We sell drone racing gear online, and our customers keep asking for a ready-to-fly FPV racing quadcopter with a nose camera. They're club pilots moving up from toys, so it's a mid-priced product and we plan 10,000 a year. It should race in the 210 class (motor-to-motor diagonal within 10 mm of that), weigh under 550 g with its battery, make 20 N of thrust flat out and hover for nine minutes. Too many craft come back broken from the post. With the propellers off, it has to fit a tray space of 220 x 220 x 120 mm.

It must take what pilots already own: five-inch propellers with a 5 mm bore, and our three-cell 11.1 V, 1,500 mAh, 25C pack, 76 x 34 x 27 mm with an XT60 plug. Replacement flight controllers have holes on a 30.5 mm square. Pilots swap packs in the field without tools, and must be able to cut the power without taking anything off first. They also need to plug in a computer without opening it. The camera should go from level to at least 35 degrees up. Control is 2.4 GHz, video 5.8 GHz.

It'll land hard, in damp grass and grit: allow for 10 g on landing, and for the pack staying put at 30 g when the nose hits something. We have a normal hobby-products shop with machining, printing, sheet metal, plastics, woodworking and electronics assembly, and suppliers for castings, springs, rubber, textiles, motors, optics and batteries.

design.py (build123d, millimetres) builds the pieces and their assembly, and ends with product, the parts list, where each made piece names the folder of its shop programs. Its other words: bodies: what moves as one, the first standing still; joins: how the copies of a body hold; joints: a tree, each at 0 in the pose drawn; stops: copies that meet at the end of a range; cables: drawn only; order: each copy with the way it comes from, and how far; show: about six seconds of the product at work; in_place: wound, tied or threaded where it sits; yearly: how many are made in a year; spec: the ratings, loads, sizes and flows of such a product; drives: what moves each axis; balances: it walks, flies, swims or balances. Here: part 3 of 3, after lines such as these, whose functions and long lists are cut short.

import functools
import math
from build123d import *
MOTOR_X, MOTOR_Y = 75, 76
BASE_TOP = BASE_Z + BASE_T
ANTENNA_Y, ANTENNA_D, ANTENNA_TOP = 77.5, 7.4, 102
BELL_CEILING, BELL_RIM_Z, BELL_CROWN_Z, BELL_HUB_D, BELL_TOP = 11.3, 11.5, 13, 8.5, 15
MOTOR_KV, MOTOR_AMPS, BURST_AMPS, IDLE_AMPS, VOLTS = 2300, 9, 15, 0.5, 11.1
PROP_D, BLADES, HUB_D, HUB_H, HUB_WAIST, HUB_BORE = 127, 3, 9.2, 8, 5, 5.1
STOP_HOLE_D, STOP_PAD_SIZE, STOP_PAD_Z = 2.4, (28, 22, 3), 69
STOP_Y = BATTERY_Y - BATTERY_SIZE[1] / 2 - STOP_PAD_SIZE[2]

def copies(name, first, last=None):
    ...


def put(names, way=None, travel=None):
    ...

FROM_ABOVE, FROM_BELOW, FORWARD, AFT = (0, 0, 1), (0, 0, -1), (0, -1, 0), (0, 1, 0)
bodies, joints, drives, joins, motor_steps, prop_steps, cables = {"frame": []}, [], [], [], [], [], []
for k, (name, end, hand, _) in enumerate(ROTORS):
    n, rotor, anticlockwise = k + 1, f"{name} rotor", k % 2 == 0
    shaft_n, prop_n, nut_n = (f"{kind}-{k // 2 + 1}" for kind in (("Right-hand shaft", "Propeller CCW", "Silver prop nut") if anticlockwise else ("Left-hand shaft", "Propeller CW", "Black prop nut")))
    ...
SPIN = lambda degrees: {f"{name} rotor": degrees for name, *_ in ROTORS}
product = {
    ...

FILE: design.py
    # The power board's leads are soldered, brushed with lacquer at their joints and plugged on before the flight controller covers it, and laid before the housings close; lamps and transmitter are plugged in when they are fitted
    # The battery comes out after two thumb screws, and is plugged in last; the side, frame and nose screws open the way to the stack and the housings
    "order": [
        put("Base plate-1"), *motor_steps,
        put("Insulator-1", FROM_ABOVE, 10), put(copies("Stack screw", 1, 4), FROM_BELOW, 22), put(copies("Short spacer", 1, 4), FROM_ABOVE, 18), put("Power board-1", FROM_ABOVE, 18),
        put(copies("Long spacer", 1, 4), FROM_ABOVE, 15), put("Flight controller-1", FROM_ABOVE, 10), put(copies("Stack nut", 1, 4), FROM_ABOVE, 8),
        put(copies("Controller tape", 1, 4) + copies("Module tape", 1, 2), FROM_ABOVE, 10), put([*copies("Speed controller", 1, 4), "Display module-1", "Receiver-1"], FROM_ABOVE, 10),
        put(["Front housing-1", "Rear housing-1"], FROM_ABOVE, 12), put(copies("Boss screw", 1, 3), FROM_BELOW, 12), put(copies("Housing screw", 1, 2), FROM_ABOVE, 16), put(copies("Housing nut", 1, 2), FROM_BELOW, 5),
        put("Cross spacer-2", FROM_ABOVE, 10), put(copies("Frame screw", 1, 2), FROM_BELOW, 18), put("Module tape-3", FROM_ABOVE, 10), put("Video transmitter-1", FROM_ABOVE, 10),
        {"group": "nose", "steps": [put("Camera cage-1"), put("Head lamp-1", AFT, 45), put(["Camera-1", "Camera lens-1"], AFT, 36), *[put(f"Pivot {part}-{n}", (hand, 0, 0), 8) for n, hand in ((1, -1), (2, 1)) for part in ("washer", "screw")]]},
        put("@nose", FROM_ABOVE, 20), put("Front brace-1", FORWARD, 18), put(copies("Nose screw", 1, 2), FROM_BELOW, 12),
        {"group": "tail", "steps": [put("Tail bracket-1"), put("Side insert-1", (-1, 0, 0), 6), put("Side insert-2", (1, 0, 0), 6), put(copies("Canopy insert", 1, 2), FROM_ABOVE, 6), put("Tail lamp-1", AFT, 10),
                                    put("Antenna socket-1", FROM_BELOW, 24), put("Antenna nut-1", FROM_ABOVE, 10), put("Battery socket-1", AFT, 22), put(copies("Socket screw", 1, 2), AFT, 14)]},
        put("@tail", FROM_ABOVE, 20), put(copies("Foot screw", 1, 2), FROM_BELOW, 12),
        {"group": "deck", "steps": [put("Battery deck-1"), put(["Cross spacer-1", "Battery stop-1"], FROM_ABOVE, 10), put(copies("Deck screw", 1, 4), FROM_BELOW, 8), put(copies("Stop nut", 1, 2), FROM_ABOVE, 5),
                                    put(["Battery pad-1", "Spacer pad-1"], FROM_ABOVE, 35), put("Stop pad-1", AFT, 10)]},
        put("Side plate right-1", (-1, 0, 0), 8), put("@deck", (1, 0, 0), 45), put(copies("Side screw", 1, 3), (-1, 0, 0), 8),
        put("Side plate left-1", (1, 0, 0), 8), put(copies("Side screw", 4, 6), (1, 0, 0), 8),
        put(["Antenna plug-1", "Antenna-1"], FROM_ABOVE, 40),
        put("Battery-1", FROM_ABOVE, 35), {"put": ["Battery strap-1"], "in_place": "wound"},  # threaded under the deck
        {"put": ["Canopy-1"], "path": [[0, 4.5, 0.3], [0, 0, 45]]}, put(copies("Thumb screw", 1, 2), FROM_ABOVE, 8),
        *prop_steps, put("Battery plug-1", FROM_ABOVE, 25),
    ],
    "show": [{"move": {"camera tilt": 30}, "seconds": 1}, {"light": True, "seconds": 0.5}, {"move": SPIN(360), "seconds": 1.2}, {"move": SPIN(2880), "seconds": 2.8, "steady": True}, {"move": {"camera tilt": 0}, "seconds": 0.8}],
    "spec": {"grams": 488, "size": [None, None, ANTENNA_TOP], "volts": VOLTS, "watts": 95, "run_hours": 0.15,
             "loads": [{"on": "Base plate-1", "newtons": 46, "way": [0, 0, -1]}, {"on": "Battery deck-1", "newtons": 37, "way": [0, 0, -1]},  # a landing at 10 g; the pack at 30 g
                       {"on": "Battery stop-1", "newtons": 37, "way": [0, -1, 0], "at": [0, STOP_Y, STOP_PAD_Z]},
                       {"on": "Propeller CCW-1", "newtons": 5, "way": [0, 0, 1], "at": [-MOTOR_X, -MOTOR_Y, BASE_TOP + BELL_TOP + HUB_H]}]},  # full thrust
}
